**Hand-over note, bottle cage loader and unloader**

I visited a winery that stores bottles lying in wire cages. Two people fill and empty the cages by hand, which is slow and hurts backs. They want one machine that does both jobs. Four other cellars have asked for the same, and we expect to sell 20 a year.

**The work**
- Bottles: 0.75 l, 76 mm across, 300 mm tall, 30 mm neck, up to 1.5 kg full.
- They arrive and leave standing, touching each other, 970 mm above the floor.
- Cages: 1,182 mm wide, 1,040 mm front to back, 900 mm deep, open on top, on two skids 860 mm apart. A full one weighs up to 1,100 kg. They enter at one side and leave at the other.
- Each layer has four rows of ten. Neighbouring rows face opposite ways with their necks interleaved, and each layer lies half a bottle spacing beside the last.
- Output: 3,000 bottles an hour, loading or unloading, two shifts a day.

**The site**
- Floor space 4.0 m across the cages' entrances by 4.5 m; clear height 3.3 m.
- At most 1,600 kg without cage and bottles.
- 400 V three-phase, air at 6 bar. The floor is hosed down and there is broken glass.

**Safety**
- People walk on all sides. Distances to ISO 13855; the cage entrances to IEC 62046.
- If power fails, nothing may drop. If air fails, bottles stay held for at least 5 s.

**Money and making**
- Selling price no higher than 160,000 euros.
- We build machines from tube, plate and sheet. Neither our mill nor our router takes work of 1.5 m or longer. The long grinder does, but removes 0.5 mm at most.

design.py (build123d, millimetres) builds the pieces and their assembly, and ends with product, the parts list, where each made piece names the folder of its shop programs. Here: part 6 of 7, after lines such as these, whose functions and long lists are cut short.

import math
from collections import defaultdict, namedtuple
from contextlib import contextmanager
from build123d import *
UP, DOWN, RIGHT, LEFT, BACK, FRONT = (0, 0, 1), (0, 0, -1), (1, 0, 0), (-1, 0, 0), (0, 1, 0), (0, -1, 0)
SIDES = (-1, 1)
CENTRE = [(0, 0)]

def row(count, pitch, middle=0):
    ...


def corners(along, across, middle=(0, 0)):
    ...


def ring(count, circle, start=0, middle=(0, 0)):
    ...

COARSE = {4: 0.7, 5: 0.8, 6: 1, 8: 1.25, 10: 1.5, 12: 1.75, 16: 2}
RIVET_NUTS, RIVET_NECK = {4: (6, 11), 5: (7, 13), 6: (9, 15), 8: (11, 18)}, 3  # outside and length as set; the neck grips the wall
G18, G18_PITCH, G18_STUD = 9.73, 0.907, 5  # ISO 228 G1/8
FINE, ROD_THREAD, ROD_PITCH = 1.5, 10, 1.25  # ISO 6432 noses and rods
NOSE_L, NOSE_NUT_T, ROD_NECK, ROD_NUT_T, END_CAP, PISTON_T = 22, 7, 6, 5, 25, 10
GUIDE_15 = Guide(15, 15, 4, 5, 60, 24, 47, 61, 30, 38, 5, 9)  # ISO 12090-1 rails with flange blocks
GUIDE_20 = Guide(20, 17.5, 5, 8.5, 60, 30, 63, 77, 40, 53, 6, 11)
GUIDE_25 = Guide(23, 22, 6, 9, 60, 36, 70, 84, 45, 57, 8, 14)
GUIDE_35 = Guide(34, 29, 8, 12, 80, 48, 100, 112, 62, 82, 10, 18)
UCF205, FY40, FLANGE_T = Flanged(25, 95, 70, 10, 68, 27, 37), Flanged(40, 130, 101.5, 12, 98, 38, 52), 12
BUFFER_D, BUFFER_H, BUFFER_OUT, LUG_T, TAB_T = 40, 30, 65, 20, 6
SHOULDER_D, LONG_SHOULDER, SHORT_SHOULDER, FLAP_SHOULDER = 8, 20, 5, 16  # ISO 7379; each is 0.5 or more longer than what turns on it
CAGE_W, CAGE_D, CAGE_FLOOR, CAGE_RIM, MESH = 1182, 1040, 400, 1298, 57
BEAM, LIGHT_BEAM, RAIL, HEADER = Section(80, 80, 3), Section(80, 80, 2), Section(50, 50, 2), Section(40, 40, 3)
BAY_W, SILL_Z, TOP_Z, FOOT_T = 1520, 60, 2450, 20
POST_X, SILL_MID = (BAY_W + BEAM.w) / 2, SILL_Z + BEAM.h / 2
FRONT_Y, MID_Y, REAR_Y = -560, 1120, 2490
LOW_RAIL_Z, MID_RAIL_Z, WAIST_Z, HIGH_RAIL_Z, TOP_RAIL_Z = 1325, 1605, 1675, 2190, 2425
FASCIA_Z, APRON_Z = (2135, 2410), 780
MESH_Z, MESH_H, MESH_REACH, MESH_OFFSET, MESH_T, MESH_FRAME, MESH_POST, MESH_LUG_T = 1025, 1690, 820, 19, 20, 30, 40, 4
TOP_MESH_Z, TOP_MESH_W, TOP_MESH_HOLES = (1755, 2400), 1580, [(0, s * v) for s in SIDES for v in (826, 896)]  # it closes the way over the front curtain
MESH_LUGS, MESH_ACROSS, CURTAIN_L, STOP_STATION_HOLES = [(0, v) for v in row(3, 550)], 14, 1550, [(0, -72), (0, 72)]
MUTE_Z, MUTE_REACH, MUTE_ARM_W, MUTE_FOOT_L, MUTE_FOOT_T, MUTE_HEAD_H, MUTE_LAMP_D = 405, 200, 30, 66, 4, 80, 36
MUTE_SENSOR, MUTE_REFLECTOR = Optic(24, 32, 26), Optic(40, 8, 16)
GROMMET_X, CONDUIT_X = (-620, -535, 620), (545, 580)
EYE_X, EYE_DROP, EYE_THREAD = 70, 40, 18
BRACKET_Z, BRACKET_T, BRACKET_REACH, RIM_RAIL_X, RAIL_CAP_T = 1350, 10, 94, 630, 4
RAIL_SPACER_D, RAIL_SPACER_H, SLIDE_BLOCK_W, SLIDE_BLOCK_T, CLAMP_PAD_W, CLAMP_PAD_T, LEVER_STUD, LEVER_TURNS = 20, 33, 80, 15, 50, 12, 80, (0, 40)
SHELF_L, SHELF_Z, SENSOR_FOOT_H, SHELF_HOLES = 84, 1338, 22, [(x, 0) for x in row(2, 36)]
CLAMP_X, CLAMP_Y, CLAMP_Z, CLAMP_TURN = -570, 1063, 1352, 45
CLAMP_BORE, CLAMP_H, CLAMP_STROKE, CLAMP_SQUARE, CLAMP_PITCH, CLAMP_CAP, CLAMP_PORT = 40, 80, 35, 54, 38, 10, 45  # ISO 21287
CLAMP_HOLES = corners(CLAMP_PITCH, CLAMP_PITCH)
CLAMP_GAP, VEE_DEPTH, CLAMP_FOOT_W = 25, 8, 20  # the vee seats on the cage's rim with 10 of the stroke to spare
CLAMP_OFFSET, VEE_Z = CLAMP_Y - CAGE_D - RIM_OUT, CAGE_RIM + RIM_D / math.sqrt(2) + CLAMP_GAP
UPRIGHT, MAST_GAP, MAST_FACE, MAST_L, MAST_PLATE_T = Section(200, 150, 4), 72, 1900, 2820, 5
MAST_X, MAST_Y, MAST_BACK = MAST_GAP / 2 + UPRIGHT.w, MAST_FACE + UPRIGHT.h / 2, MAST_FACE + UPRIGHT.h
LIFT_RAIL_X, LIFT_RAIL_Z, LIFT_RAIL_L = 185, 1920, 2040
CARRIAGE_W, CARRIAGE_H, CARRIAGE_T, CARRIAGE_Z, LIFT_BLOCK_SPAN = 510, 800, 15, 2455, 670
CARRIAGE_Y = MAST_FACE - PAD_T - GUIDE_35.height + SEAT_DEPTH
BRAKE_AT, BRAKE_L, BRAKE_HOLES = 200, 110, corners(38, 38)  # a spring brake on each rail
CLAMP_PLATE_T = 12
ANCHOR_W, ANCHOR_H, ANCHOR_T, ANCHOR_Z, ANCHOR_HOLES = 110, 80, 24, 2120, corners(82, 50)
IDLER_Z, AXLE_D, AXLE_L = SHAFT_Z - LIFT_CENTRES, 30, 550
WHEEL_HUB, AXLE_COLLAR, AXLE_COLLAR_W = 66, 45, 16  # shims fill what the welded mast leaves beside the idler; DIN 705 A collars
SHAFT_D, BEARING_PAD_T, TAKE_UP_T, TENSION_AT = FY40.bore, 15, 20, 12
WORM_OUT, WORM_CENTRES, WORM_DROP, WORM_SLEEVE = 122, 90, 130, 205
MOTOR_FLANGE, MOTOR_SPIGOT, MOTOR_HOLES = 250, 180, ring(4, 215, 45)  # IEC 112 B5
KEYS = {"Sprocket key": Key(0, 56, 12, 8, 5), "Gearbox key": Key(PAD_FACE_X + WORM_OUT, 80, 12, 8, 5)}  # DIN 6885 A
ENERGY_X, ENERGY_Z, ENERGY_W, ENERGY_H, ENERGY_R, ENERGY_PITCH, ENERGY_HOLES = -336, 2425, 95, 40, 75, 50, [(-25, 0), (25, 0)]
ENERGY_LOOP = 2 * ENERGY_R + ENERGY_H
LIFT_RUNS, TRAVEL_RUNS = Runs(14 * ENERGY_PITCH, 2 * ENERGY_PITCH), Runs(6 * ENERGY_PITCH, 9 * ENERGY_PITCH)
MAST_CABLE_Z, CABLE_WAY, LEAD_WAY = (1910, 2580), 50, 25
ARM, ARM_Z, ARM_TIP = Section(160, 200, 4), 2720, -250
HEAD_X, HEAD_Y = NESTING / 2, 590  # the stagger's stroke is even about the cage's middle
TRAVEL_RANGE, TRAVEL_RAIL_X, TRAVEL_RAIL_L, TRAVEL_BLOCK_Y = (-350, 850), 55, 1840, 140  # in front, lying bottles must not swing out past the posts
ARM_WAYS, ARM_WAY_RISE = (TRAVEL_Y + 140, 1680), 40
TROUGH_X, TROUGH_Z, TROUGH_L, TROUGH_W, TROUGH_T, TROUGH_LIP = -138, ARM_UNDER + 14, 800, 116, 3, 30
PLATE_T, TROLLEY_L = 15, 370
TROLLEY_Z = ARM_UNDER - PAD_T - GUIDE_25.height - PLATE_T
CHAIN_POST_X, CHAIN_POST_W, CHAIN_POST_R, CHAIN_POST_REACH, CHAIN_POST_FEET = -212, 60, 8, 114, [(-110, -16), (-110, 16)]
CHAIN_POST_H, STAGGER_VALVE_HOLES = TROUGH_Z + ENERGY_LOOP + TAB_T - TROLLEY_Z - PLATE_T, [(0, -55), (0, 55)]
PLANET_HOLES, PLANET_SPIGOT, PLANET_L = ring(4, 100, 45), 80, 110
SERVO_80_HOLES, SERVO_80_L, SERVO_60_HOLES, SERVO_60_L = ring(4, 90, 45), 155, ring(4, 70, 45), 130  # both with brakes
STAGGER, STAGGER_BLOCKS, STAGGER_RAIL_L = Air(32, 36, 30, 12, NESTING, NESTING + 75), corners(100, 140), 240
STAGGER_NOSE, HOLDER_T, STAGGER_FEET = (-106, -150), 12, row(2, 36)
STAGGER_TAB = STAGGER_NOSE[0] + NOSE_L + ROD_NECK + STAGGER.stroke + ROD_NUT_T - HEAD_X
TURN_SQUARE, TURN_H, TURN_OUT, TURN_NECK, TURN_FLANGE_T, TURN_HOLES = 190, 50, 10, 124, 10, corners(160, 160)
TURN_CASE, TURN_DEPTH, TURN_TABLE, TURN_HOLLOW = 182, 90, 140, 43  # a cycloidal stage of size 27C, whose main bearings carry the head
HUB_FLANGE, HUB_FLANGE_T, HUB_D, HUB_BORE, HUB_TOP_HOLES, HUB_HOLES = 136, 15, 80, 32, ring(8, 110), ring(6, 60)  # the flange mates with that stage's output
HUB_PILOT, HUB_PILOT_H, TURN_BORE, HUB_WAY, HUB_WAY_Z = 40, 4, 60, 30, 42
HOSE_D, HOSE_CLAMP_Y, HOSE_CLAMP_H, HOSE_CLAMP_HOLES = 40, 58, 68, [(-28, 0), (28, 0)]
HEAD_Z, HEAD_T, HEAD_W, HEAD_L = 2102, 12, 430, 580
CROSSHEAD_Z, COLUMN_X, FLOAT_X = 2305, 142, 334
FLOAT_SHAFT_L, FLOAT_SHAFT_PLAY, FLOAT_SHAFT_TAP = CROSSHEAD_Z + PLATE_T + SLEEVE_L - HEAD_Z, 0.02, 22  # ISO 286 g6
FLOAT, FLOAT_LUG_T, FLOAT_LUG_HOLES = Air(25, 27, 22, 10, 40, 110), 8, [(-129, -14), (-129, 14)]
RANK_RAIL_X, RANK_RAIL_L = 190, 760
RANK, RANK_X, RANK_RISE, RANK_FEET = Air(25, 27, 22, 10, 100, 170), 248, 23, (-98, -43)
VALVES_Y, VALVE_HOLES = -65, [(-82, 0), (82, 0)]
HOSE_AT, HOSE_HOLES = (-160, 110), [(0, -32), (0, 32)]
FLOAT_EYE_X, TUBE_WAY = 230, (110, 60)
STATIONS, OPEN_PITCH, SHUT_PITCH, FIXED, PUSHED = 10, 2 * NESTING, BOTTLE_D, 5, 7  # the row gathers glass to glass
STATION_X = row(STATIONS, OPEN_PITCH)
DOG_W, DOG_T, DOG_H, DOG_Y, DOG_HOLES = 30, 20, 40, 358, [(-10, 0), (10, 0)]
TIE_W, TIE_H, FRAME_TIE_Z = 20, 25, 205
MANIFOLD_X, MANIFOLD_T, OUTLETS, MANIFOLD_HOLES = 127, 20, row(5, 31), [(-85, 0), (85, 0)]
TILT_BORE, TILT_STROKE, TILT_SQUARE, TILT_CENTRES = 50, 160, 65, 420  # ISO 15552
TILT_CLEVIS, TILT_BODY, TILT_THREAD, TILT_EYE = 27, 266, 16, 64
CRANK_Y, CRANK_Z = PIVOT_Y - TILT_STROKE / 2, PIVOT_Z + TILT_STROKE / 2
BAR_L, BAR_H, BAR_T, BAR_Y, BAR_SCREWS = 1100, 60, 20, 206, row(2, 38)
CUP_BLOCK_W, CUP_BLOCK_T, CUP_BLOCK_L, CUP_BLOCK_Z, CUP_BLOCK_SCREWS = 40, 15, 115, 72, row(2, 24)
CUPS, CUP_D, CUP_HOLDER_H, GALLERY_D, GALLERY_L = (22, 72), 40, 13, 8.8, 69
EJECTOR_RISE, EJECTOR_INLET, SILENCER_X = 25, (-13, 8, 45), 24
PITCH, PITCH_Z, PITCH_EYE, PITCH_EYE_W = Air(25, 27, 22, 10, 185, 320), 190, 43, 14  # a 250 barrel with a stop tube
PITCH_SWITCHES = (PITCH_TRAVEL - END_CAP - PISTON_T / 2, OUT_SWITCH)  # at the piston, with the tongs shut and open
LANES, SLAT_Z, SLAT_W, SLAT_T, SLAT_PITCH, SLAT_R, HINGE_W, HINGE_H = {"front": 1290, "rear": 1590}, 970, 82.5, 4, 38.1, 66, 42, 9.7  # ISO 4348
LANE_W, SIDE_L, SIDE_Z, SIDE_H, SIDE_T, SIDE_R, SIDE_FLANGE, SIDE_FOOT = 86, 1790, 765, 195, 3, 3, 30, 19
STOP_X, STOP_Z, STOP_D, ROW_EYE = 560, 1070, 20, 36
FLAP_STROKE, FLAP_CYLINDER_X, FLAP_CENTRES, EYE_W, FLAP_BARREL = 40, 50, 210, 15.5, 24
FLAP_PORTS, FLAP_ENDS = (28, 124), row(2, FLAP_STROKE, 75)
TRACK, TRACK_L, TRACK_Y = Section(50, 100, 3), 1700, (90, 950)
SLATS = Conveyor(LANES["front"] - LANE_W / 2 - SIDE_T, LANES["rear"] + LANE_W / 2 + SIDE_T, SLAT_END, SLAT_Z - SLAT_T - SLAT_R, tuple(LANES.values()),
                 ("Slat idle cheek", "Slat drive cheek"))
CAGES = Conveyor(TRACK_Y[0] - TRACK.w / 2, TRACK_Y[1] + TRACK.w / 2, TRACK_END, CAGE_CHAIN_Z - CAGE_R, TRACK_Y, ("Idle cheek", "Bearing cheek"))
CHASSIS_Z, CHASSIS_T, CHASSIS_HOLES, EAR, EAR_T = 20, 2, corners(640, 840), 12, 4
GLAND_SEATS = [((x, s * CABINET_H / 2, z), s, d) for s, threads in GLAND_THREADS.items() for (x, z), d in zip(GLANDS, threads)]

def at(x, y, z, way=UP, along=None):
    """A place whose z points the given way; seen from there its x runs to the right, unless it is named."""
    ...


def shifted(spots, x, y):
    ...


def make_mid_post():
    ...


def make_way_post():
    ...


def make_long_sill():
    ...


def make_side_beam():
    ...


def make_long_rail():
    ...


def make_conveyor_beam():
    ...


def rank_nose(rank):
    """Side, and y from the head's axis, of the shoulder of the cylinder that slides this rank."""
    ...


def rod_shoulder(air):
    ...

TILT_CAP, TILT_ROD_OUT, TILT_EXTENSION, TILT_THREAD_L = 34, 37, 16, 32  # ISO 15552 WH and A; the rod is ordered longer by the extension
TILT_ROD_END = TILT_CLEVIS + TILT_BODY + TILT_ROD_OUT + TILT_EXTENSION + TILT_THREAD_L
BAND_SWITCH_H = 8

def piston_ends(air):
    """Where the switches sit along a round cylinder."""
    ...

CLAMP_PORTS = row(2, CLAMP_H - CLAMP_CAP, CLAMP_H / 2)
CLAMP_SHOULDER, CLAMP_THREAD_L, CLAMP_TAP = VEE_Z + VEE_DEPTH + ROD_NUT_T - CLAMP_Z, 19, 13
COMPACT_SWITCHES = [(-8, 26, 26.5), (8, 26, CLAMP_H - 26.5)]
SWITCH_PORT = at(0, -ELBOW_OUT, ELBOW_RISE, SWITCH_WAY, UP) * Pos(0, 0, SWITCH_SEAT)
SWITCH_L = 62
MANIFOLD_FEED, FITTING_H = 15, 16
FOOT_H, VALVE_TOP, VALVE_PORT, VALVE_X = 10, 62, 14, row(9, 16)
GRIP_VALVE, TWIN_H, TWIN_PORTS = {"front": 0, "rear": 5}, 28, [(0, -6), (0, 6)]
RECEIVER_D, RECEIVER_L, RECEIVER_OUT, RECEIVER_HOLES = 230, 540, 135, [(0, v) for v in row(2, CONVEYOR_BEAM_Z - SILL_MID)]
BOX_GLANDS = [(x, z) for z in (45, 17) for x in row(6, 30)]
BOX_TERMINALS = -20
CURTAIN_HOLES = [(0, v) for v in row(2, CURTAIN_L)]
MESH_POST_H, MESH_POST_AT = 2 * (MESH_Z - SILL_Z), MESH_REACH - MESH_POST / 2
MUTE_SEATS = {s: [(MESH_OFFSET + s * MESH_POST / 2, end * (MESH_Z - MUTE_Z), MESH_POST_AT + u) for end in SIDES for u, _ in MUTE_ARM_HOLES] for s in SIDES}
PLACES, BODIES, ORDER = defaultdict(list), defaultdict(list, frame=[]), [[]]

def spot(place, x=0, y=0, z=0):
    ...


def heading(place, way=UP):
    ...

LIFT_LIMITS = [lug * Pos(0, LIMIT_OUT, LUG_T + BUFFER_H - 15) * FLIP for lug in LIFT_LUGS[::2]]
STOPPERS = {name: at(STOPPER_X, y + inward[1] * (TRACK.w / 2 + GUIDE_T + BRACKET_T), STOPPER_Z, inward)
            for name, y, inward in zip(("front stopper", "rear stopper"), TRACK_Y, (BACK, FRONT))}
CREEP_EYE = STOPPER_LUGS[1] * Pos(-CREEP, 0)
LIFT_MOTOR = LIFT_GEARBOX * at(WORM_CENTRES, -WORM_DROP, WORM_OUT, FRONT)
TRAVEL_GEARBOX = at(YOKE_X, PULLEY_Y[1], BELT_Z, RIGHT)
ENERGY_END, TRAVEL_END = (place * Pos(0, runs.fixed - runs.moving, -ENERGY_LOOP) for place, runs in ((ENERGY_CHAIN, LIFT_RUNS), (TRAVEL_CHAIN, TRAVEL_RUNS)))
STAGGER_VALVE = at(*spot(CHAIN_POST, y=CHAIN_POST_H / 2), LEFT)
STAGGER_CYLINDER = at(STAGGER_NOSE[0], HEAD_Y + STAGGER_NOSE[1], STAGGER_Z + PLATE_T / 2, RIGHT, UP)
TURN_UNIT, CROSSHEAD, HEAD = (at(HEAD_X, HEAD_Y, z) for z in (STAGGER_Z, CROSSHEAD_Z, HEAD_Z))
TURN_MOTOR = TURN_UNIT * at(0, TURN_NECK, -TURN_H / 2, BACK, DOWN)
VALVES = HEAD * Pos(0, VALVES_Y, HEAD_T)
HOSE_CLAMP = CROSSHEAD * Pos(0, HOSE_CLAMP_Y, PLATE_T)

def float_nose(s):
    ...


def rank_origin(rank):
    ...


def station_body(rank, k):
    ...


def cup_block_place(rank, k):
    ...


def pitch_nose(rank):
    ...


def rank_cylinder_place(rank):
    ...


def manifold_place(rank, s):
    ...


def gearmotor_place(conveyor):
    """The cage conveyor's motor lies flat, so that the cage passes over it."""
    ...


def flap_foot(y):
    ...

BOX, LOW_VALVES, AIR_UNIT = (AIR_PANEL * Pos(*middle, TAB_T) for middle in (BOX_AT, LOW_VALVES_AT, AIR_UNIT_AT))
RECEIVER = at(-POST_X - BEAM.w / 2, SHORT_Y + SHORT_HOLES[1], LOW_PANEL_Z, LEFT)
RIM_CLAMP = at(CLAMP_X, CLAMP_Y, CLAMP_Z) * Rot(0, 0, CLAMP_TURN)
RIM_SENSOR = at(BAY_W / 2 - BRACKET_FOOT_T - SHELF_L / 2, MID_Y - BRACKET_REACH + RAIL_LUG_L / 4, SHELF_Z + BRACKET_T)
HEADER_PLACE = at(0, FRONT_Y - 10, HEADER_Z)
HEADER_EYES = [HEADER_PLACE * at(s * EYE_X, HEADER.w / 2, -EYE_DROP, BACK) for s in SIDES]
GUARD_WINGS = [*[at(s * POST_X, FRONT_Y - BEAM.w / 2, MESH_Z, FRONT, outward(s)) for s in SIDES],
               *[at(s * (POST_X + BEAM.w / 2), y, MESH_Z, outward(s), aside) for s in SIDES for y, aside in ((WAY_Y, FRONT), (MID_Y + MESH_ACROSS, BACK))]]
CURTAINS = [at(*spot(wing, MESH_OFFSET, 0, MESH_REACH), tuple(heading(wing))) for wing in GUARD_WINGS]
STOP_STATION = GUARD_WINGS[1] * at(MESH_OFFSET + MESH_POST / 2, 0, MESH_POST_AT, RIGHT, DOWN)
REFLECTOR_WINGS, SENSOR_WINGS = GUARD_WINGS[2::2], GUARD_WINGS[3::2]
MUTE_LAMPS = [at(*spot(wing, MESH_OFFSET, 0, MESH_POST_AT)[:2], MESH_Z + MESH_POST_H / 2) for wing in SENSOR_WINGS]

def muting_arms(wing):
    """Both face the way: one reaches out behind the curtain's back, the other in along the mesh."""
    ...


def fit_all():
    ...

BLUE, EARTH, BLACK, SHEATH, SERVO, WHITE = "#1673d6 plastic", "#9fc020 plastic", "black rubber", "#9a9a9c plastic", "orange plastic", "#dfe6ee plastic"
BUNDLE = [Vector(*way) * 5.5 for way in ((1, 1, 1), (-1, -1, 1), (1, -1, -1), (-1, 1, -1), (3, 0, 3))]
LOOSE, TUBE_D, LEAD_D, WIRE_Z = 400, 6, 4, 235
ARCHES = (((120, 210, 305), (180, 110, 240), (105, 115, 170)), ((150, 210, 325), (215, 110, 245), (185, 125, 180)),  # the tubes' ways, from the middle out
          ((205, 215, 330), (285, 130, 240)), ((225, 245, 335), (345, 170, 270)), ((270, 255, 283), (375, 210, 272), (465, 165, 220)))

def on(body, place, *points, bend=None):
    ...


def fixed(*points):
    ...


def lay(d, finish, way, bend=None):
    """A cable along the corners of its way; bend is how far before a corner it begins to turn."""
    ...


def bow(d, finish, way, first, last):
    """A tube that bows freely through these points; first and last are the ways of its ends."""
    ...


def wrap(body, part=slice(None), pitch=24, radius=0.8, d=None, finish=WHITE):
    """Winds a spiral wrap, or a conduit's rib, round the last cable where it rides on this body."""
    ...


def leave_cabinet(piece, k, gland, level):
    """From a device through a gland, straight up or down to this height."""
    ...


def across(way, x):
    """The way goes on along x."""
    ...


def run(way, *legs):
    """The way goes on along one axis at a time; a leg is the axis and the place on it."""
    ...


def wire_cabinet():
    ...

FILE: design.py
def wire_bay():
    duct, face, floor = TOP_Z + BEAM.h / 2, REAR_Y - BEAM.w / 2, 20
    for k, (entry, x) in enumerate(zip(GROMMET_X, CONDUIT_X)):
        drop = fixed((x, face - 70, duct), (x, face - 90, duct - 150), (x + 50, 2220, 2200 - 30 * k)) + on("frame", LIFT_MOTOR, *[(100, y, 130 + 45 * k) for y in (170 + 20 * k, 50)])
        lay(11, BLACK, across(leave_cabinet("Lift inverter", 0, k, duct + 85), -POST_X) + fixed((entry, REAR_Y, duct + 85), (entry, REAR_Y, duct), (x, REAR_Y, duct), (x, face, duct)))
        lay(20, SHEATH, fixed((x, face, duct)) + drop, LOOSE)
        wrap("frame", pitch=12, radius=9.5, d=3, finish=SHEATH)
    lay(5, SHEATH, run(leave_cabinet("Lift inverter", 0, 5, duct + 98), ("x", -POST_X)) + fixed((GROMMET_X[0], REAR_Y + 8, duct + 98), (GROMMET_X[0], REAR_Y + 8, duct + 10),
        (GROMMET_X[2], REAR_Y + 8, duct), (GROMMET_X[2], face - 60, duct), (GROMMET_X[2] - 25, face - 70, duct - 170)) + on("frame", LIFT_MOTOR, (115, 160, 152), (115, 50, 152)), 30)
    for k, conveyor in enumerate((SLATS, CAGES)):
        x, y, z = spot(gearmotor_place(conveyor), -68, 150, 185)
        lay(10, BLACK, across(leave_cabinet("Conveyor inverter", k, 2 + k, floor), x) + fixed((x, y + 45, floor), (x, y + 45, z), (x, y, z)))
    for k, (wing, curtain) in enumerate(zip(GUARD_WINGS, CURTAINS)):
        (x, y, z), aside = spot(curtain, 0, CURTAIN_HOLES[0][1] + 15, 38), 120 * heading(wing, RIGHT)[1] or -60
        lay(6, BLACK, run(leave_cabinet("Safety relay", 0, 5 + k, 12 + 7 * k), ("y", y + aside), ("x", x), ("y", y), ("z", z)))
    x, y, z = spot(STOP_STATION, 0, -60, 35)
    lay(6, BLACK, run(leave_cabinet("Safety relay", 0, 11, 26), ("y", FRONT_Y - 120), ("x", x), ("y", y), ("z", z)))
    for limit, gland, level, past in zip(LIFT_LIMITS, (13, 6), (32, duct + 120), (-45, 45)):
        x, y, z = spot(limit, z=50)
        lay(LEAD_D, BLACK, run(leave_cabinet("Controller", 0, gland, level), ("x", -MAST_X - 140), ("y", REAR_Y - 250), ("x", x), ("z", z + past))
            + fixed(*[(-MAST_X - 20, side, z + past) for side in (REAR_Y - 250, y) if past < 0], (x, y, z + past), (x, y, z)))
    x, y, z = spot(HEADER_PLACE, 0, 20, -HEADER.h / 2 - FOOT_H / 2)
    lay(LEAD_D, BLACK, run(leave_cabinet("Controller", 0, 7, duct + 50), ("x", 20 - BAY_W / 2), ("y", FRONT_Y + 95), ("z", FASCIA_Z[0]), ("x", x), ("z", z), ("y", y)))


def wire_muting():
    """Each sensor and lamp has a lead of its own to the safety relay, so that no one short circuit gives both muting signals."""
    def along_floor(k, x):
        return run(leave_cabinet("Safety relay", 0, 14 + k, 12 + 7 * k), ("y", MID_Y + 115), ("x", x))

    sensors = [spot(arm, MUTE_REACH, 0, TAB_T + MUTE_SENSOR.rise) for wing in SENSOR_WINGS for arm in muting_arms(wing)]
    for k, (x, y, z) in enumerate(sensors):
        lay(5, BLACK, run(along_floor(k, x), ("y", y), ("z", z - MUTE_HEAD_H / 2)))
    for k, lamp in enumerate(MUTE_LAMPS, len(sensors)):
        x, y, z = spot(lamp, 0, MUTE_LAMP_D / 2, 10)
        lay(5, BLACK, run(along_floor(k, x), ("y", y + 20), ("z", z), ("y", y)))


def leave_box(gland, drop, side=0):
    """Two leads may share a gland, one on each side of its insert."""
    x, z = BOX_GLANDS[gland]
    return on("frame", BOX, (x + 2.2 * side, BOX_TERMINALS, z), (x + 2.2 * side, -drop, z))


def under_track(way, shift, end, side):
    """From behind the cage conveyor, under its rear track, to a place between the tracks that is reached along x."""
    (x, y, z), low = end, SILL_MID + shift
    return run(way, ("y", TRACK_Y[1] + 75 + shift), ("z", low), ("y", CAGE_D / 2 + shift), ("x", x + side * (70 + shift)), ("y", y), ("z", z), ("x", x))


def wire_conveyor():
    box, wall = leave_box(3, 335), 8 - BAY_W / 2
    lay(11, BLACK, run(leave_cabinet("Controller", 0, 4, 90), ("y", box[-1].point.Y), ("z", box[-1].point.Z)) + box[::-1])
    x, y, z = spot(AIR_UNIT, 22, 73, 36)
    lay(6, BLACK, run(leave_cabinet("Safety relay", 0, 12, 90), ("y", y + 12), ("z", SIDE_Z + 8), ("x", x)) + fixed((x, y, z)))
    x, y, z = spot(RECEIVER, 53, RECEIVER_L / 2 + 30, RECEIVER_OUT)
    lay(LEAD_D, BLACK, run(leave_box(0, 260), ("x", x), ("y", y - 100), ("z", z), ("y", y)))
    lay(8, BLACK, leave_box(1, 156) + on("frame", LOW_VALVES, (56, 44, 36)))
    lay(LEAD_D, BLUE, across(leave_box(5, 500, 1), 735) + on("frame", RIM_SENSOR, (38, 130, -120), (38, 130, 0)))
    bow(LEAD_D, BLUE, on("frame", RIM_SENSOR, (38, 130, 0), (44, 130, 70), (30, 112, 97), (-28, 88, 76), (-32, 72, 40), (-32, 13, SENSOR_FOOT_H + 12)), UP, FRONT)
    wrap("frame", slice(1, 5), radius=1.5)
    for y, gland in zip(LANES.values(), (4, 2)):
        lay(LEAD_D, BLACK, run(leave_box(gland, 90), ("y", y + 100), ("z", SIDE_Z + 20), ("x", STOP_X + 80), ("z", STOP_Z + ROW_EYE), ("y", y), ("x", STOP_X + 50)))
    for s, eye, gland, (foot, top) in zip(SIDES, HEADER_EYES, (5, 11), ((1760, 1520), (1850, 1780))):
        (x, y, z), under = spot(eye, z=50), WAIST_Z - BEAM.h / 2 - 8 + 2.5 * s
        way = run(leave_box(gland, 100, -1), ("y", foot), ("x", wall + 12), ("z", SLAT_Z)) + fixed((-780, foot, LOW_RAIL_Z), (-825, top, WAIST_Z - 160), (-825, top, under))
        lay(LEAD_D, BLACK, run(way, ("x", wall), ("y", FRONT_Y + 85 + 2.5 * s), ("z", FASCIA_Z[0]), ("x", x), ("z", z), ("y", y)))
    x, y, z = spot(CREEP_EYE, z=50)
    lay(LEAD_D, BLACK, run(under_track(leave_box(11, 545, 1), 0, (x, y - 50, z), -1), ("y", y)))

    x, y, z = spot(AIR_UNIT, -46, 0, 36)
    lay(12, BLUE, fixed((-1400, y, 7), (-1160, y, 7), (-1160, y, z), (x, y, z)))
    x, y, z = spot(RECEIVER, RECEIVER_D / 2 + 25, 150, RECEIVER_OUT)
    lay(10, BLUE, run(on("frame", AIR_UNIT, (22, -28, 30), (22, -150, 30)), ("x", x), ("y", y - 120), ("z", z), ("y", y)))
    lay(8, BLUE, on("frame", AIR_UNIT, (46, -14, 30), (85, -14, 30)) + on("frame", LOW_VALVES, (-95, 0, 30), (-60, 0, 30)))
    for (lane, y), depth, gland in zip(LANES.items(), (40, 20), (10, 9)):
        for s, port, end in zip(SIDES, FLAP_PORTS, FLAP_ENDS):
            lay(TUBE_D, BLUE, on(f"{lane} flap barrel", flap_foot(y), (0, -24, port), (0, -60, port))
                + on("frame", flap_foot(y), (-40, -60, 0.8 * port), (-190 - 4 * s, -60, 4 * s)) + on("frame", LOW_VALVES, (250 - 4 * s, 8 * s, depth), (60, 8 * s, depth)), LOOSE)
            if s > 0:
                wrap("frame", slice(-1))
            lay(LEAD_D, BLACK, on(f"{lane} flap barrel", flap_foot(y), (0, -FLAP_BARREL / 2 - BAND_SWITCH_H, end), (0, -50, end))
                + on("frame", flap_foot(y), (-150 - 3 * s, -50, 0), (-150 - 3 * s, -50, -190)) + leave_box(gland, 120, s)[::-1])
    for s, port, fitting, seat in zip(SIDES, (14, CLAMP_H - 14), CLAMP_PORTS, COMPACT_SWITCHES):
        (x, y, z), tied = spot(LOW_VALVES, -30 + 8 * s, -18, 30), fixed((wall + 14 - 4 * s, MID_Y + 54, BRACKET_Z))
        bow(TUBE_D, BLUE, on("frame", RIM_CLAMP, (0, CLAMP_PORT, fitting)) + fixed((-655, MID_Y + 15, CLAMP_Z + 38 + 12 * s), (-720, MID_Y + 45, CLAMP_Z + 28 + 4 * s)) + tied,
            heading(RIM_CLAMP, BACK), DOWN)
        wrap("frame")
        lay(TUBE_D, BLUE, run(tied, ("z", z - 55 - 4 * s)) + fixed((x, y, z - 55 - 4 * s), (x, y, z)))
        way = run(on("frame", RIM_CLAMP * Pos(*seat), (0, 2, 0), (0, 30, 0)), ("y", MID_Y + 34 + 3 * s), ("z", CLAMP_Z - 62 + 3 * s), ("x", -670))
        lay(LEAD_D, BLACK, run(way + fixed((wall + 14, MID_Y + 64 + 3 * s, CLAMP_Z - 30)), ("z", 430 + 3 * s)) + leave_box(6, 285 - 3 * s, s)[::-1])
        for k, place in enumerate(STOPPERS.values()):
            shift, side = 14 * k + 7 + 3.5 * (s + 1), heading(place, RIGHT)[0]
            lay(TUBE_D, BLUE, under_track(on("frame", LOW_VALVES, (10 + shift, -18, 20), (10 + shift, -345, 20)), shift, spot(place, 28 * side, 0, port), 1))
            x, y, z = spot(place * Pos(*seat), y=2)
            lay(LEAD_D, BLACK, run(under_track(leave_box(7 + k, 545, s), -shift, (x, y, z + 30), 1), ("z", z)))


def cylinder_port(air, end):
    return (end * (air.body - END_CAP) - air.body) / 2


def switch_top(air):
    return (air.barrel - 1) / 2 + BAND_SWITCH_H


def wire_arm():
    """Two servo cables, the fieldbus cable and both air hoses go up the lift's energy chain, and all but the travel servo's along the arm's.

    Fieldbus and hoses go on down the turn's axis, where they twist, and through the corrugated hose to the head.
    """
    x, back, (low, high) = UPRIGHT.w / 2 - MAST_X, MAST_BACK, MAST_CABLE_Z
    (exit_y, entry_y), level, socket = ARM_WAYS, ARM_Z + ARM_WAY_RISE, HEAD * Pos(*HOSE_AT, HEAD_T)
    chain_y, gap, outside = CARRIAGE_Y + ENERGY_H / 2, TROLLEY_Z - GUIDE_20.height / 2, CHAIN_POST_X - 26
    travel, turn, bus, holding, moving = BUNDLE

    def down_the_mast(shift, *source):
        return across(leave_cabinet(*source, high + 60 + shift.Z), -POST_X) + on(
            "frame", Pos(shift), (x, back + 120, high + 60), (x, back + 50, high), (x, back - 55, high), (x, back - 55, low), (x, back + 55, low))

    def round_the_bend(body, end, runs, shift):
        return on(body, Pos(shift) * end, *[(0, -runs.fixed - ENERGY_R, z) for z in row(2, 2 * ENERGY_R, ENERGY_LOOP / 2)], bend=ENERGY_R)

    def up_the_chain(shift):
        return (on("frame", Pos(shift), (ENERGY_X, back + 55, low), (ENERGY_X, chain_y + 2 * ENERGY_R, low)) + round_the_bend("frame", ENERGY_END, LIFT_RUNS, shift)
                + on("lift", Pos(shift), (ENERGY_X, chain_y, level), (ENERGY_X, entry_y, level)))

    def to_the_trolley(shift, lane):
        lower, upper = row(2, 2 * ENERGY_R, TROUGH_Z + ENERGY_LOOP / 2)
        return (up_the_chain(shift) + on("lift", Pos(shift), (0, entry_y, level)) + on("lift", Pos(lane), (0, exit_y, level), (TROUGH_X, exit_y, level), (TROUGH_X, exit_y, lower))
                + round_the_bend("lift", TRAVEL_END, TRAVEL_RUNS, lane) + on("trolley", Pos(lane), (TROUGH_X, HEAD_Y + 90, upper), (outside, HEAD_Y + 90, upper)))

    def at_the_valve(end, lane):
        return on("trolley", STAGGER_VALVE, (2 * lane.Y, end * 110, 26 + lane.X), (2 * lane.Y, end * 45, 26 + lane.X))

    def down_the_hose(shift):
        return (on("turn", HOSE_CLAMP * Pos(shift), (0, -11, HUB_WAY_Z), (0, 230, HUB_WAY_Z), (-320, 230, HUB_WAY_Z + 40), bend=LOOSE)
                + on("head", socket * Pos(shift), (-170, 10, 180), (0, 0, 180), bend=LOOSE))

    def to_the_valves(lane):
        return (on("trolley", Pos(lane), (outside, HEAD_Y, gap)) + on("stagger", Pos(lane), (HEAD_X, HEAD_Y, gap))
                + on("turn", CROSSHEAD * Pos(lane), (0, 0, PLATE_T + HUB_WAY_Z), bend=30) + down_the_hose(lane)[1:]
                + on("head", socket * Pos(lane), (0, 0, 24), (105, 0, 24), (105, VALVES_Y + 42 - HOSE_AT[1] - lane.Y, 24)))

    lay(HOSE_D, BLACK, down_the_hose(Vector()) + on("head", socket, (0, 0, 95), (0, 0, 40)))
    plug = spot(TRAVEL_GEARBOX, 0, 58, PLANET_L + SERVO_80_L - 11)
    lay(10, SERVO, down_the_mast(travel, "Servo drive", 0, 2) + up_the_chain(travel) + on("lift", Pos(), (-ARM.w, plug[1], level + 100), (*plug[:2], level + 100), plug))
    lay(10, SERVO, run(down_the_mast(turn, "Servo drive", 1, 3) + to_the_trolley(turn, turn), ("z", gap))
        + on("stagger", TURN_MOTOR, *[(0, y, SERVO_60_L - 11) for y in (250, 48)], bend=LOOSE))
    receiver = on("frame", RECEIVER, (RECEIVER_D / 2 + 25, -150, RECEIVER_OUT))
    lay(10, BLUE, run(receiver, ("y", MID_Y + 78), ("x", -520), ("y", back + 155), ("x", x - 35), ("z", low)) + to_the_trolley(holding, holding)
        + on("trolley", Pos(holding), (outside, HEAD_Y + 90, gap)) + to_the_valves(holding))
    air = run(on("frame", AIR_UNIT, (46, 14, 36), (110, 14, 36)), ("y", back + 140), ("x", x - 50), ("z", low))
    for d, finish, shift, lane, onward, feed in ((9, BLACK, bus, bus, bus, down_the_mast(bus, "Controller", 0, 4)), (10, BLUE, moving, travel, turn, air)):
        lay(d, finish, feed + to_the_trolley(shift, lane) + at_the_valve(1, lane))
        lay(d, finish, at_the_valve(-1, lane)[1:] + to_the_valves(onward))
    brake_x, brake_y, brake_z = LIFT_RAIL_X + GUIDE_35.width / 2, chain_y - 10, CARRIAGE_Z + BRAKE_AT
    lay(TUBE_D, BLUE, on("lift", Pos(), (ENERGY_X + moving.X, chain_y, brake_z - 20), (-brake_x, brake_y, brake_z - 20)))  # teed off the moving air
    lay(TUBE_D, BLUE, run(on("lift", Pos(), (-brake_x, brake_y, brake_z + 20)), ("x", -brake_x - 50), ("y", CARRIAGE_Y - 50), ("z", level + 85),
                          ("x", brake_x + 50), ("z", brake_z), ("y", brake_y), ("x", brake_x)))
    for s, end in zip(SIDES, piston_ends(STAGGER)):
        for d, finish, out, along, height in ((TUBE_D, BLUE, STAGGER.barrel / 2 + 12, cylinder_port(STAGGER, s), -22), (LEAD_D, BLACK, switch_top(STAGGER), end, 22)):
            lay(d, finish, on("trolley", STAGGER_VALVE, (22, height + 8 * s, 26), *[(200 + height + 8 * s, v, 26) for v in (height + 8 * s, -CHAIN_POST_H / 2 - 40)])
                + on("trolley", STAGGER_CYLINDER, (0, out + 40, along), (0, out, along)))


def leave_valve(valve, y, rise=0):
    return on("head", VALVES, (VALVE_X[valve], y, VALVE_TOP + rise), (VALVE_X[valve], y, 124 + rise / 2 + y / 4))


def under_head(valve, y, s, shift, rise=0):
    """From the valve terminal down through a grommet in the head plate."""
    hole = HEAD * Pos(s * TUBE_WAY[0] + shift[0], TUBE_WAY[1] + shift[1], 0)
    return leave_valve(valve, y, rise) + on("head", hole, (-s * 50, 0, 130), (0, 0, 130), (0, 0, -120))

def pipe_rank(rank, slots):
    origin, frame, bar, barrel = rank_origin(rank), f"{rank} frame", f"{rank} bar", f"{rank} tilt barrel"
    clevis, side = origin * Pos(0, CRANK_Y, CRANK_Z + TILT_CENTRES), rank_nose(rank)[0]
    first, boots = GRIP_VALVE[rank], []
    for k, x in enumerate(STATION_X):
        body, block, s = station_body(rank, k), cup_block_place(rank, k), math.copysign(1, x)
        crest, *flank = [(s * u, y, z) for u, y, z in ARCHES[int(abs(x) // OPEN_PITCH)]]
        outlet = on(frame, manifold_place(rank, s), (OUTLETS[k % len(OUTLETS)], TIE_H / 2 + FITTING_H, MANIFOLD_T / 2))
        bow(TUBE_D, BLUE, outlet + on(frame, origin, crest) + on(body, origin, *flank) + on(body, block * Pos(0, CUPS[1], CUP_BLOCK_T), EJECTOR_INLET), UP, DOWN)
        if k in (0, STATIONS - 1):
            wrap(body)
        boots.append(on(body, block * Pos(0, 0, CUP_BLOCK_T / 2) * SWITCH_PORT, (0, 0, SWITCH_L), (0, 0, SWITCH_L + (42 if k else 26))))
        if k:
            lay(3, BLACK, boots[k - 1] + on(station_body(rank, k - 1), cup_block_place(rank, k - 1), (20, 104, 22)) + boots[k][::-1], 25)

    def to_bar_end(valve, y, slot):
        tied = origin * Pos(slot[0] / 4, slot[1] / 4, slot[0] / 4)
        return under_head(valve, y, -1, slot) + on(frame, tied, (-205, 245, 320), (-300, 215, 295)) + on(bar, tied, (-420, 166, 235))

    lay(LEAD_D, SHEATH, to_bar_end(first, -36, slots[0]) + on(station_body(rank, 0), cup_block_place(rank, 0), (-25, 60, 150)) + boots[0][::-1], 60)
    for s, slot, lead, (_, twin), pitch_end, rank_end in zip(SIDES, slots[1:], slots[4:], TWIN_PORTS, PITCH_SWITCHES, piston_ends(RANK)):
        # Both manifolds of a rank hang on the one outlet of its 3/2 valve
        feed = manifold_place(rank, s) * Pos(MANIFOLD_FEED, -TIE_H / 2, MANIFOLD_T / 2)
        lay(8, BLUE, under_head(first, twin, s, slots[3], TWIN_H) + on(frame, feed, (s * 20, 240, -90), (s * 70, 110, -90), (0, -40, -90), (0, -40, 0), (0, 0, 0)), 60)
        wrap(frame, slice(1, 5))
        lay(TUBE_D, BLUE, to_bar_end(first + 1, VALVE_PORT * s, slot) + on(bar, pitch_nose(rank), (8 + 8 * s, 26, -PITCH.body - 70), (0, 24, cylinder_port(PITCH, s) - 5.5)), 60)
        lay(LEAD_D, SHEATH, to_bar_end(first + 1, 36 * s, lead) + on(bar, pitch_nose(rank), (-3 - 3 * s, 32, -PITCH.body - 70), (-3 - 3 * s, 32, pitch_end - 25),
                                                                     (0, switch_top(PITCH), pitch_end)), 60)
        lay(LEAD_D, SHEATH, on("head", rank_cylinder_place(rank), (0, switch_top(RANK), rank_end), (0, 42 + 2 * s, rank_end))
            + on("head", VALVES, *[(side * x, 20 + 3 * s, z) for x, z in ((RANK_X + 42 + 2 * s, -19), (RANK_X + 42 + 2 * s, 24), (74, 24))]))
        elbow = rank_cylinder_place(rank) * Pos(0, RANK.barrel / 2 + 12, cylinder_port(RANK, s))
        lay(TUBE_D, BLUE, on("head", elbow, (0, 0, 0), (0, 24 + 4 * s, 0))
            + on("head", VALVES, *[(side * x, -22 + 12 * side + 4 * s, z) for x, z in ((RANK_X + 50 + 4 * s, -19), (RANK_X + 50 + 4 * s, 24), (74, 24))]))
        lay(LEAD_D, SHEATH, leave_valve(first + 2 + (s > 0), 36 * side) + on(barrel, clevis, (42, -20 + 2 * s, 40), (42, -20 + 2 * s, -150), (42, -45, -180),
                                                                                  (-10, -45, -160 + 10 * s), (-10, -31.5, -160 + 65 * s)), 25)
    lay(TUBE_D, BLUE, leave_valve(first + 3, -VALVE_PORT) + on(barrel, clevis, (41, 0, 36), (41, 0, -37)))
    lay(TUBE_D, BLUE, leave_valve(first + 3, VALVE_PORT) + on(barrel, clevis, (41, 16, 44), (41, 16, -120), (41, 0, -200), (41, 0, -269)))
    wrap(barrel, slice(1, 4))


def pipe_head():
    slots = ring(12, 30)
    pipe_rank("front", slots[6:])
    pipe_rank("rear", slots[:6])
    for s in SIDES:
        lay(TUBE_D, BLUE, on("turn", float_nose(s), *[(0, y, -END_CAP / 2) for y in (FLOAT.barrel / 2 + 12, 50)]) + on("head", VALVES, (s * 190, 12, 32), (s * 74, 12, 22)), 40)
    lay(LEAD_D, BLACK, on("turn", at(HEAD_X + FLOAT_EYE_X, HEAD_Y, CROSSHEAD_Z), (0, 0, 50), (0, 0, 75), (0, -100, 75))
        + on("head", VALVES, (FLOAT_EYE_X, -36, 95)) + leave_valve(4, -36)[::-1], 40)


def lay_cables():
    wire_cabinet()
    wire_bay()
    wire_muting()
    wire_conveyor()
    wire_arm()
    pipe_head()


# ======== Materials, finishes and bought units
STEEL, SHEET_STEEL, STAINLESS, ALUMINIUM, SHAFT_STEEL, ACETAL = "mild steel S235", "steel DC01", "stainless steel 304", "aluminium 6061-T6", "steel C45", "acetal (POM)"
ALLOY_STEEL, CLEAR_SHEET = "alloy steel 42CrMo4", "PET"
PALE, GREY, ORANGE, BRIGHT, ANODISED, ZINC = "#c3c9d2 paint", "#8f97a3 paint", "#e8651a paint", "stainless steel", "aluminium", "zinc steel"
MADE = [
    (STEEL, PALE, "Front post, Mid post, Rear post, Top beam, Cross beam, Rear beam, Long sill, Side beam, Conveyor beam, Short rail, Long rail, Header, Mast tie, "
                  "Transom, Cage track, Track rib, Foot plate, Chain bracket, Way post, Skid guide, Stopper lug, Mullion, Mast sill, Mast seat, Tie pad, Track foot"),
    (STEEL, GREY, "Upright, Mast plate, Lift pad, Bearing pad, Take up, Buffer lug, Carriage plate, Chain anchor, Arm, Arm cap, Arm rib, Travel pad, Drive yoke, Idler yoke, "
                  "Carriage rib, Mast bracket, Chain trough, Chain post, Mast foot, Mast ear, Mast batten, Cover post, Clamp bracket"),
    (STEEL, "black paint", "Eye lug"),
    (STEEL, ZINC, "Chassis plate, Column cap, Stub slide, Clip plate"),
    (SHEET_STEEL, PALE, "Fascia, Duct cover, Low panel"),
    (SHEET_STEEL, "#aeaca3 paint", "Left panel, Right panel"),
    (SHEET_STEEL, "#687c9a paint", "Mast cover"),
    (SHEET_STEEL, "black paint", "Chain cover"),
    (ALLOY_STEEL, ZINC, "Lift shaft"),
    (SHAFT_STEEL, ZINC, "Idler axle, Idler stub, Cage drive shaft, Cage idle shaft"),
    (STAINLESS, BRIGHT, "Rim rail, Rail cap, Column, Float lug, Clevis pin, Crank pin, Tilt pivot, Pivot ring, Wing, Lower link, Upper link, Lower end link, Upper end link, "
                        "Tong spacer, Push post, Fixing lug, Push lug, Conveyor front, Conveyor back, Bearing cheek, Slat drive shaft, Slat idle shaft, Stop lug, "
                        "Stop rod, Flap shaft, Flap arm, Flap crank, Flap collar, Flap lug, Air panel, Jack lug, Clamp foot, Idle cheek, Slat drive cheek, "
                        "Slat idle cheek, Nut strip, Slot cover, Drive cover, Idle cover, Rail sleeve, Rail lug, Bracket foot, Post bracket, Slide arm, Sensor shelf, Clamp arm, "
                        "Bracket cheek, Rail spacer, Clamp pad"),
    (ALUMINIUM, ORANGE, "Head plate, Trolley plate, Stagger plate, Crosshead"),
    (ALUMINIUM, ANODISED, "Belt tower, Idler pulley, Stagger holder, Turn hub, Rank holder, Frame beam, Frame leg, Frame tie, Rank dog, Tilt gallows, Gripper bar, "
                          "Pivot arm, Left crank, Right crank, Station plate, Cup block, Lane spacer, Bed rail, Column sleeve, Panel stiffener, Slide block, Muting arm"),
    (ACETAL, "black plastic", "Return bar"),
    (ACETAL, "light grey plastic", "Flap bearing"),
    (ACETAL, "#1f6b55 plastic", "Wear strip"),
    (CLEAR_SHEET, "#3fa8e0 glass", "Side window, Front window, Low window"),
    (CLEAR_SHEET, "clear", "Rear pane, Low rear pane, Flap strip, Bottle tunnel"),
]


def thread(male, d, start, way, length, pitch=None):
    return {"male": male, "d": d, "pitch": pitch or COARSE[d], "from": list(start), "to": [a + b * length for a, b in zip(start, way)]}


def tapped(d, spots, top, depth):
    return [thread(False, d, (x, y, top), DOWN, depth) for x, y in spots]


def air_port(male, start=(0, 0, 0), way=DOWN):
    return thread(male, G18, start, way, G18_STUD + (not male), G18_PITCH)


def bought(name, material, finish, grams=None, threads=None, **more):
    return {"bought": name, "material": material, "finish": finish, **({"grams": grams} if grams else {}), **({"threads": threads} if threads else {}), **more}


def guide_set(piece, guide, size, length):
    name = f"linear ball guide size {size} x {length} with sealed flange blocks"
    return {f"{piece} rail": bought(name, "steel", "steel"),
            f"{piece} block": bought(name, "steel", "blackened steel", threads=tapped(guide.thread, corners(guide.along, guide.across), guide.height, guide.flange))}


def pair(name, fixed, moving, finish, grams, fixed_threads=None, moving_threads=None, material="aluminium"):
    return {fixed: bought(name, material, finish, grams[0], fixed_threads), moving: bought(name, "steel", "steel", grams[1], moving_threads)}


def end_switches(piece, name):
    return {f"{piece} end switch": bought(name, "PA6", "light grey plastic", 12)}


def round_cylinder(piece, air, grams, by_tail=False, switched=True):
    name = f"round pneumatic cylinder {air.bore} x {air.stroke}, 6 bar, with throttles and end cushions" + switched * BANDED
    noses = [thread(True, air.nose, (0, 0, -air.body * by_tail), DOWN if by_tail else UP, NOSE_L, FINE)]
    rod = [thread(True, ROD_THREAD, (0, 0, rod_shoulder(air)), UP, NOSE_L, ROD_PITCH)]
    return {**pair(name, f"{piece} cylinder", f"{piece} piston", BRIGHT, grams, noses, rod, STAINLESS), **(end_switches(piece, name) if switched else {})}


def flange_bearing(name, unit):
    grub = thread(False, 6, (0, unit.collar / 2, unit.height + 5), FRONT, 6)
    return pair(f"flange bearing unit {name}, sealed", f"Bearing housing {unit.bore}", f"Bearing insert {unit.bore}", "dark grey paint", (None, None), None, [grub], "cast iron")


def energy_chain(piece, runs):
    name = f"energy chain 75 x 26, radius {ENERGY_R}, {round((sum(runs) + math.pi * ENERGY_R) / ENERGY_PITCH)} links, with end brackets"
    return {f"{piece} {part}": bought(name, "PA6", "black plastic", threads=tapped(6, ENERGY_HOLES, top, 7)) for part, top in (("chain", 0), ("loop", 7))}


def ball_bearing(piece, size):
    return {f"{piece} {race} ring": {"bought": f"BEARING {size}"} for race in ("inner", "outer")}


CUP, SWITCH, ENCLOSURE = "bellows suction cup 40 for bottles, stroke 15, with G1/8 holder", "vacuum switch 24 V, G1/8, with boot", "steel wall enclosure 760 x 1000 x 300 with door, IP54"
RIM_EYE = "photoelectric sensor 24 V on a swivel foot"
BANDED = " and two magnetic end switches 24 V on bands"
FLAP_CYLINDER = "round pneumatic cylinder 20 x 40, 6 bar, with eyes" + BANDED
LIFT_DRIVE = "gear motor 400 V 4 kW with worm gearbox 10:1, spring brake 60 N m and multi-turn absolute encoder"
TRAVEL_SERVO = "servo motor 400 V 750 W with planetary gearbox 10:1, spring brake 2.5 N m and absolute encoder"
TURN_SERVO = ("servo motor 400 V 400 W with brake, absolute encoder and right-angle hollow cycloidal reducer 160:1, size 27C, "
              "with sealed main bearings rated for a tilting moment of 980 N m (1960 momentary) and a thrust of 8800 N")
BOUGHT = {
    **guide_set("Lift", GUIDE_35, 35, LIFT_RAIL_L), **guide_set("Travel", GUIDE_25, 25, TRAVEL_RAIL_L), **guide_set("Stagger", GUIDE_20, 20, STAGGER_RAIL_L),
    **guide_set("Rank", GUIDE_20, 20, RANK_RAIL_L), **guide_set("Station", GUIDE_15, 15, BAR_L),
    **ball_bearing("Idler", 6004), **ball_bearing("Pivot", 6005),
    **flange_bearing("UCF205", UCF205), **flange_bearing("FY40", FY40),
    **pair(LIFT_DRIVE, "Lift gearbox", "Lift worm wheel", ANODISED, (9000, 4000),
           [thread(False, 12, (WORM_CENTRES + u, -WORM_DROP, WORM_OUT + v), BACK, PLATE_T) for u, v in MOTOR_HOLES], [thread(False, 8, (-28, 0, WORM_SLEEVE - 12), RIGHT, 8)]),
    **pair("idler sprocket 12B-3, 21 teeth, on sealed bearings", "Idler hub", "Idler sprocket", "steel", (700, 4200), material="steel"),
    **pair(TRAVEL_SERVO, "Travel gearbox", "Travel output", ANODISED, (2300, None), tapped(6, SERVO_80_HOLES, PLANET_L, 16)),
    **pair(TURN_SERVO, "Turn gearbox", "Turn output", ANODISED, (6500, 5500),
           [thread(False, 5, (u, TURN_NECK, v - TURN_H / 2), FRONT, TURN_FLANGE_T) for u, v in SERVO_60_HOLES], tapped(8, HUB_TOP_HOLES, 18 - TURN_DEPTH - TURN_OUT, 18)),
    **pair("worm gear motor 400 V 0.37 kW, 20:1", "Slat gearmotor", "Slat gearmotor output", GREY, (9000, 900)),
    **pair("worm gear motor 400 V 0.37 kW, 40:1", "Cage gearmotor", "Cage gearmotor output", GREY, (9000, 900)),
    "Lift motor": bought(LIFT_DRIVE, "aluminium", "#77767a paint", 38000),
    "Travel motor": bought(TRAVEL_SERVO, "aluminium", "black paint", 2800),
    "Turn motor": bought(TURN_SERVO, "aluminium", "black paint", 1700),
    "Lift sprocket": bought("sprocket 12B-3, 21 teeth, bore 40 keyed", "steel", "blackened steel", threads=[thread(False, 8, (-57, 0, 0), RIGHT, 57 - SHAFT_D / 2)]),
    "Travel pulley": bought("toothed pulley 32-8M-30, bore 20 keyed", "aluminium", ANODISED, threads=[thread(False, 8, (-36, 0, 0), RIGHT, 26)]),
    "Slat sprocket": bought("slat chain sprocket, 21 teeth, bore 25", "PA6", "black plastic"),
    "Cage sprocket": bought("sprocket 10B-1, 17 teeth, bore 25", "steel", "blackened steel"),
    "Lift chain": bought("roller chain 12B-3", "steel", "blackened steel", 15800),
    "Cage chain": bought("roller chain 10B-1, straight plates, 246 links", "steel", "blackened steel", 3900),
    "Slat chain": bought("slat chain 82.5, pitch 38.1", STAINLESS, BRIGHT),
    "Travel belt": bought("open toothed belt 8M-30, steel cord", "TPU", "black plastic"),
    "Chain clamp": bought("toothed clamp plate for 12B-3 chain", "steel", "blackened steel", threads=tapped(8, ANCHOR_HOLES, CLAMP_PLATE_T, CLAMP_PLATE_T)),
    "Belt clamp": bought("toothed clamp plate 8M-30", "aluminium", ANODISED),
    **energy_chain("Energy", LIFT_RUNS), **energy_chain("Travel energy", TRAVEL_RUNS),
    **{piece: bought(f"parallel key DIN 6885 A {key.w} x {key.h} x {key.length}", "steel", "steel") for piece, key in KEYS.items()},
    "Spring pin": bought("spring pin ISO 8752 8 x 40", "spring steel", "blackened steel"),
    "Idler circlip": bought("circlip DIN 471 20", "spring steel", "blackened steel"),
    "Column circlip": bought("circlip DIN 472 45", "spring steel", "blackened steel"),
    "Ball bushing": bought("linear ball bushing LM30UU, sealed", "steel", "steel", 260),
    "Float shaft": bought(f"hardened and ground linear shaft 30 g6 x {FLOAT_SHAFT_L}, both ends tapped M10", "steel", "chrome",
                          threads=tapped(10, CENTRE, FLOAT_SHAFT_L, FLOAT_SHAFT_TAP) + [thread(False, 10, (0, 0, 0), UP, FLOAT_SHAFT_TAP)]),
    "Rail brake": bought("spring-applied rail brake for size 35, 2500 N, opened by air at 6 bar", "steel", "steel", 2200, tapped(10, BRAKE_HOLES, GUIDE_35.height, GUIDE_35.flange)),
    "Idler shim": bought("laminated shim 30 x 56, peeled to fit", "steel", "steel"),
    "Mast shim": bought("laminated shim 11 x 36, peeled to fit", "steel", "steel"),
    "Axle collar": bought("shaft collar DIN 705 A 30", "steel", ZINC, threads=[thread(False, 8, (-AXLE_COLLAR / 2, 0, AXLE_COLLAR_W / 2), RIGHT, (AXLE_COLLAR - AXLE_D) / 2)]),
    "Clevis pin clip": {"bought": "DIN6799 9"},
    "Crank pin clip": {"bought": "DIN6799 12"},
    "Rod nut M10": {"bought": "ISO4035 M10x1.25"},
    "Lock nut M5": {"bought": "ISO4035 M5"},
    "Lock nut M6": {"bought": "ISO7040 M6"},
    "Lock nut M8": {"bought": "ISO4035 M8"},
    "Lock nut M16": {"bought": "ISO4035 M16"},
    **{f"Rivet nut M{d}": bought(f"knurled flush rivet nut M{d}", "steel", ZINC, threads=[thread(False, d, (0, 0, -RIVET_NECK), DOWN, length - RIVET_NECK)])
       for d, (_, length) in RIVET_NUTS.items()},
    **{f"Large washer M{d}": bought(f"large washer ISO 7093 M{d}", "steel", ZINC) for d in (6, 8, 10)},
    **{f"Washer M{d}": {"bought": f"ISO7089 M{d}"} for d in (6, 8, 10, 12)},
    "Rod nut M16": bought("thin nut M16 x 1.5", "steel", ZINC, threads=[thread(False, 16, (0, 0, 0), UP, 8, FINE)]),
    **{f"Nose nut M{d}": bought(f"thin nut M{d} x 1.5", "steel", ZINC, threads=[thread(False, d, (0, 0, 0), UP, NOSE_NUT_T, FINE)]) for d in (22, 30)},
    **{f"{kind} shoulder screw": bought(f"shoulder screw 8 x {length}, M6, with locking patch", "steel", ZINC, threads=[thread(True, 6, (0, 0, 0), DOWN, 11)])
       for kind, length in (("Long", LONG_SHOULDER), ("Short", SHORT_SHOULDER), ("Flap", FLAP_SHOULDER))},
    "Thrust washer": bought("plain bearing thrust washer 8 x 14 x 0.5", ACETAL, "light grey plastic"),
    "Buffer": bought("rubber buffer 40 x 30 with M8 stud", "rubber NR", "black rubber", threads=[thread(True, 8, (0, 0, 0), DOWN, 10)]),
    "Levelling foot": bought("levelling foot 100, M16", "steel", ZINC, threads=[thread(True, 16, (0, 0, 30), UP, 70)]),
    "Tube cap": bought("ribbed tube cap 80 x 80", "LDPE", "black plastic"),
    "Grommet": bought("grommet 25", "rubber", "black rubber"),
    "Large grommet": bought("grommet 50", "rubber", "black rubber"),
    **round_cylinder("Stagger", STAGGER, (380, 110)), **round_cylinder("Float", FLOAT, (210, 80), by_tail=True, switched=False),
    **round_cylinder("Rank", RANK, (240, 120)), **round_cylinder("Pitch", PITCH, (330, 180)),
    **pair("pneumatic cylinder ISO 15552 50 x 160, 6 bar, rod extended by 16, with rear clevis and piloted check valves", "Tilt cylinder", "Tilt piston", ANODISED, (1500, 750),
           None, [thread(True, TILT_THREAD, (0, 0, -TILT_ROD_END), UP, TILT_THREAD_L, FINE)]),
    **pair(FLAP_CYLINDER, "Flap cylinder", "Flap piston", ANODISED, (170, 70)), **end_switches("Flap", FLAP_CYLINDER),
    **pair("compact pneumatic cylinder 40 x 35, 6 bar, with square rod", "Clamp cylinder", "Clamp piston", ANODISED, (420, 130),
           [thread(False, 6, (x, y, 0), UP, CLAMP_TAP) for x, y in CLAMP_HOLES], [thread(True, ROD_THREAD, (0, 0, CLAMP_SHOULDER), DOWN, CLAMP_THREAD_L, ROD_PITCH)]),
    **pair("pneumatic stopper cylinder 40 x 35, 6 bar, rod 25", "Stopper cylinder", "Stopper piston", ANODISED, (450, 320)),
    "Tilt rod end": bought("spherical rod end 16, M16 x 1.5", "steel", ZINC, threads=[thread(False, 16, (0, 0, TILT_EYE), DOWN, 28, FINE)]),
    "Pitch rod end": bought("spherical rod end 10, M10 x 1.25", "steel", ZINC, threads=[thread(False, 10, (0, 0, PITCH_EYE), DOWN, 19, ROD_PITCH)]),
    "Slot switch": bought("magnetic cylinder switch 24 V with spring clip", "PA6", "black plastic"),
    "Cup holder": bought(CUP, "aluminium", BRIGHT, threads=[air_port(True, way=UP)]),
    "Suction cup": bought(CUP, "rubber NBR", "#7d8798 rubber"),
    "Edge guard": bought("clip-on guide profile for 3 mm sheet, 90 long", "HDPE", "#2a9c7c plastic"),
    "Ejector": bought("vacuum ejector, -60 kPa, 18 l/min, G1/8, push-in 6", "aluminium", ANODISED, threads=[air_port(True), air_port(False, (SILENCER_X, -8, EJECTOR_RISE), BACK)]),
    "Silencer": bought("plastic silencer G1/8", "HDPE", "#1f7fe0 plastic", threads=[air_port(True)]),
    "Valve silencer": bought("sintered silencer G1/8", "brass", "brass", threads=[air_port(True)]),
    "Switch elbow": bought("swivel elbow G1/8 with extension", "brass", "chrome", threads=[air_port(True, way=BACK), air_port(False, spot(SWITCH_PORT), heading(SWITCH_PORT, DOWN))]),
    "Vacuum switch": bought(SWITCH, "brass", "brass", 70, [air_port(True)]),
    "Switch boot": bought(SWITCH, "rubber", "black rubber"),
    "Manifold": bought("air manifold, 5 x G1/8", "aluminium", ANODISED, threads=[air_port(False, (x, TIE_H / 2, MANIFOLD_T / 2), FRONT) for x in OUTLETS]),
    "Push in fitting": bought("push-in fitting 6, G1/8", "PA6", "#8e2440 plastic", threads=[air_port(True)]),
    "Valve terminal": bought("valve terminal 24 V, fieldbus, 32 inputs, two air zones: 2 bistable 3/2 valves and a regulator; 6 5/3 valves", "aluminium", "dark grey plastic", 1200,
                             [air_port(False, (-71, -25, 48), RIGHT)] + [air_port(False, (VALVE_X[k], 0, VALVE_TOP)) for k in GRIP_VALVE.values()]),
    "Twin fitting": bought("push-in Y fitting 2 x 8, G1/8", "PA6", "black plastic", threads=[air_port(True)]),
    "Stagger valve": bought("5/3 solenoid valve 24 V on a fieldbus node with 2 inputs", "aluminium", "dark grey plastic", 350),
    "Hose clamp": bought("conduit clamp 40", "PA6", "black plastic"),
    "Hose socket": bought("flanged conduit socket 40", "PA6", "black plastic"),
    "Valve block": bought("solenoid valve block 24 V, 4 valves", "aluminium", "black plastic", 700),
    "Air unit": bought("filter regulator G3/8 with branch and monitored two-channel safety exhaust valve 24 V, soft start", "aluminium", "dark grey paint", 1400),
    "Air receiver": bought("air receiver 20 l, 11 bar, with inlet check valve, safety valve, hand vent and pressure switch 24 V", "steel", "#2b5aa0 paint", 8500),
    "Junction box": bought("junction box with terminals and 12 glands", "PC", "#6d7c92 plastic", 600),
    "Cage sensor": bought("optical distance sensor 24 V", "PC", "black plastic"),
    "Reflector": bought("prism reflector 80 x 36", "acrylic", "dark grey plastic"),
    "Pane block": bought("panel support block", "PA6", "grey plastic"),
    "Photo eye": bought("photoelectric sensor M18, 24 V", "brass", "chrome", 50, [thread(True, EYE_THREAD, (0, 0, 0), UP, 50, 1)]),
    "Lift limit switch": bought("inductive limit switch M18, 24 V, range 20", "brass", "chrome", 50, [thread(True, EYE_THREAD, (0, 0, 0), UP, 50, 1)]),
    "Rim sensor": bought(RIM_EYE, "aluminium", "#2b2d30 paint", 130),
    "Rim sensor foot": bought(RIM_EYE, "aluminium", GREY, 120, [thread(False, 5, (x, y, 0), UP, 13) for x, y in SHELF_HOLES]),
    "Clamp lever": bought(f"adjustable clamping lever with stud M8 x {LEVER_STUD}", "PA6", "black plastic", 90, [thread(True, 8, (0, 0, 0), DOWN, LEVER_STUD)]),
    "Light curtain": bought("safety light curtain 24 V, type 4, 1500 high, 30 mm, two safe outputs", "aluminium", "yellow paint", 1900),
    "Muting sensor": bought("polarised retro-reflective muting sensor 24 V, light band 50 high, sees 5 mm wire, on a swivel foot", "PC", "black plastic", 110),
    "Muting reflector": bought("prism reflector 40 x 80 on a swivel foot", "acrylic", "dark grey plastic"),
    "Muting lamp": bought("LED muting lamp 24 V 1 W, white, with M16 stud", "PC", "white plastic", threads=[thread(True, 16, (0, 0, 0), DOWN, 25)]),
    "Guard wing": bought("aluminium mesh guard panel 820 x 1690 with post", "aluminium", ANODISED, 5900, tapped(6, shifted(CURTAIN_HOLES + TOP_MESH_HOLES, MESH_OFFSET, 0), MESH_REACH, 18)
                         + [thread(False, 6, (MESH_OFFSET + MESH_POST / 2, v, MESH_POST_AT), LEFT, 18) for _, v in STOP_STATION_HOLES]
                         + [thread(False, 16, (MESH_OFFSET, s * MESH_POST_H / 2, MESH_POST_AT), (0, -s, 0), 60) for s in SIDES]
                         + [thread(False, 6, seat, (-s, 0, 0), 15) for s, seats in MUTE_SEATS.items() for seat in seats]),
    "Way panel": bought("aluminium mesh guard panel 430 x 1460 with adjustable lugs", "aluminium", ANODISED, 2700),
    "Top mesh": bought("aluminium mesh guard panel 1580 x 645 with lugs", "aluminium", ANODISED, 3900),
    **{f"Stop {part}": bought("control station with emergency stop, two contacts, and reset button", "PC", f"{colour} plastic", grams)
       for part, colour, grams in (("station", "yellow", 260), ("knob", "red", 30))},
    "Cabinet": bought(ENCLOSURE, "steel", "light grey paint", threads=tapped(8, CHASSIS_HOLES, CHASSIS_Z, 17) + [
        thread(False, d, seat, (0, -s, 0), 5, FINE) for seat, s, d in GLAND_SEATS]),
    "Cabinet door": bought(ENCLOSURE, "steel", "light grey paint"),
    "Filter fan": bought("filter fan 24 V 8 W, 100 m3/h, IP54, snap-in", "ABS", "light grey plastic", 450),
    "Outlet filter": bought("outlet filter, IP54, snap-in", "ABS", "light grey plastic", 150),
    **{f"Gland M{d}": bought(f"cable gland M{d}", "PA6", "grey plastic", threads=[thread(True, d, (0, 0, 0), DOWN, 8, FINE)]) for d in (12, 25)},
    "Lift inverter": bought("vector inverter 400 V 5.5 kW with brake output, braking resistor and safe torque off", "PC", "dark grey plastic", 4200),
    "Servo drive": bought("servo drive 400 V 1 kW with brake output and safe torque off", "PC", "dark grey plastic", 1800),
    "Conveyor inverter": bought("inverter 400 V 0.55 kW with safe torque off", "PC", "dark grey plastic", 1000),
    "Controller": bought("PLC 24 V with fieldbus, 48 inputs and 32 outputs", "PC", "grey plastic", 800),
    "Contactor": bought("contactor 3-pole 25 A with mirror contact, coil 24 V", "PC", "grey plastic", 500),
    "Safety relay": bought("programmable safety relay 24 V, two channels, 20 inputs, instant and delayed outputs, two timed cross-beam muting circuits with lamp outputs", "PC", "yellow plastic", 450),
    "Power supply": bought("power supply 400 V to 24 V 10 A", "aluminium", ANODISED, 1000),
    "Circuit breaker": bought("circuit breaker 3-pole 20 A with earth terminal", "PC", "white plastic", 450),
    "Branch breaker": bought("circuit breaker 3-pole 6 A", "PC", "white plastic", 350),
    "Electronic fuse": bought("electronic fuse 24 V, 6 channels of 1 to 4 A", "PC", "grey plastic", 200),
    "Touch panel": bought("touch panel 24 V for a 22 mm hole", "PC", "black plastic", 400, [thread(True, 22, (0, 0, 0), DOWN, 35, FINE)]),
    "Stop button": bought("emergency stop button, two contacts", "PC", "red plastic", threads=[thread(True, 22, (0, 0, 0), DOWN, 35, FINE)]),
    "Main switch": bought("main switch 3-pole 400 V 25 A", "PC", "red plastic", threads=[thread(True, 22, (0, 0, 0), DOWN, 35, FINE)]),
    "Bottle": bought("wine bottle 0.75 l, full", "glass", "#08260b gloss", 1250, prop=True),
    **{f"Cage {part}": bought("wire cage for lying bottles 1200 x 1040", "steel", finish, prop=True)
       for finish, parts in (("#c4c0a0 paint", ("floor", "front", "back", "side")), (ZINC, ("tag", "clip"))) for part in parts},
}


ROD_HOLES = {"Stagger plate": {"threads": [thread(False, ROD_THREAD, (STAGGER_TAB, STAGGER_NOSE[1], PLATE_T / 2), RIGHT, 20, ROD_PITCH)]},
             "Clamp foot": {"threads": [thread(False, ROD_THREAD, (CLAMP_OFFSET, VEE_DEPTH, CLAMP_FOOT_W / 2), FRONT, 2 * VEE_DEPTH, ROD_PITCH)]},
             "Rank dog": {"threads": [thread(False, ROD_THREAD, (0, -DOG_T / 2, RANK_RISE), BACK, DOG_T, ROD_PITCH)]}}


def copies(piece, shape):
    return [place * shape for place in PLACES[piece]]


if __name__ == "__main__":
    fit_all()
    assembly = Compound(children=[
        *copies("Mid post", make_mid_post()),  # Mid post
        *copies("Long sill", make_long_sill()),  # Long sill
        *copies("Long rail", make_long_rail()),  # Long rail
        *copies("Way post", make_way_post()),  # Way post
        *copies("Side beam", make_side_beam()),  # Side beam
        *copies("Conveyor beam", make_conveyor_beam()),  # Conveyor beam
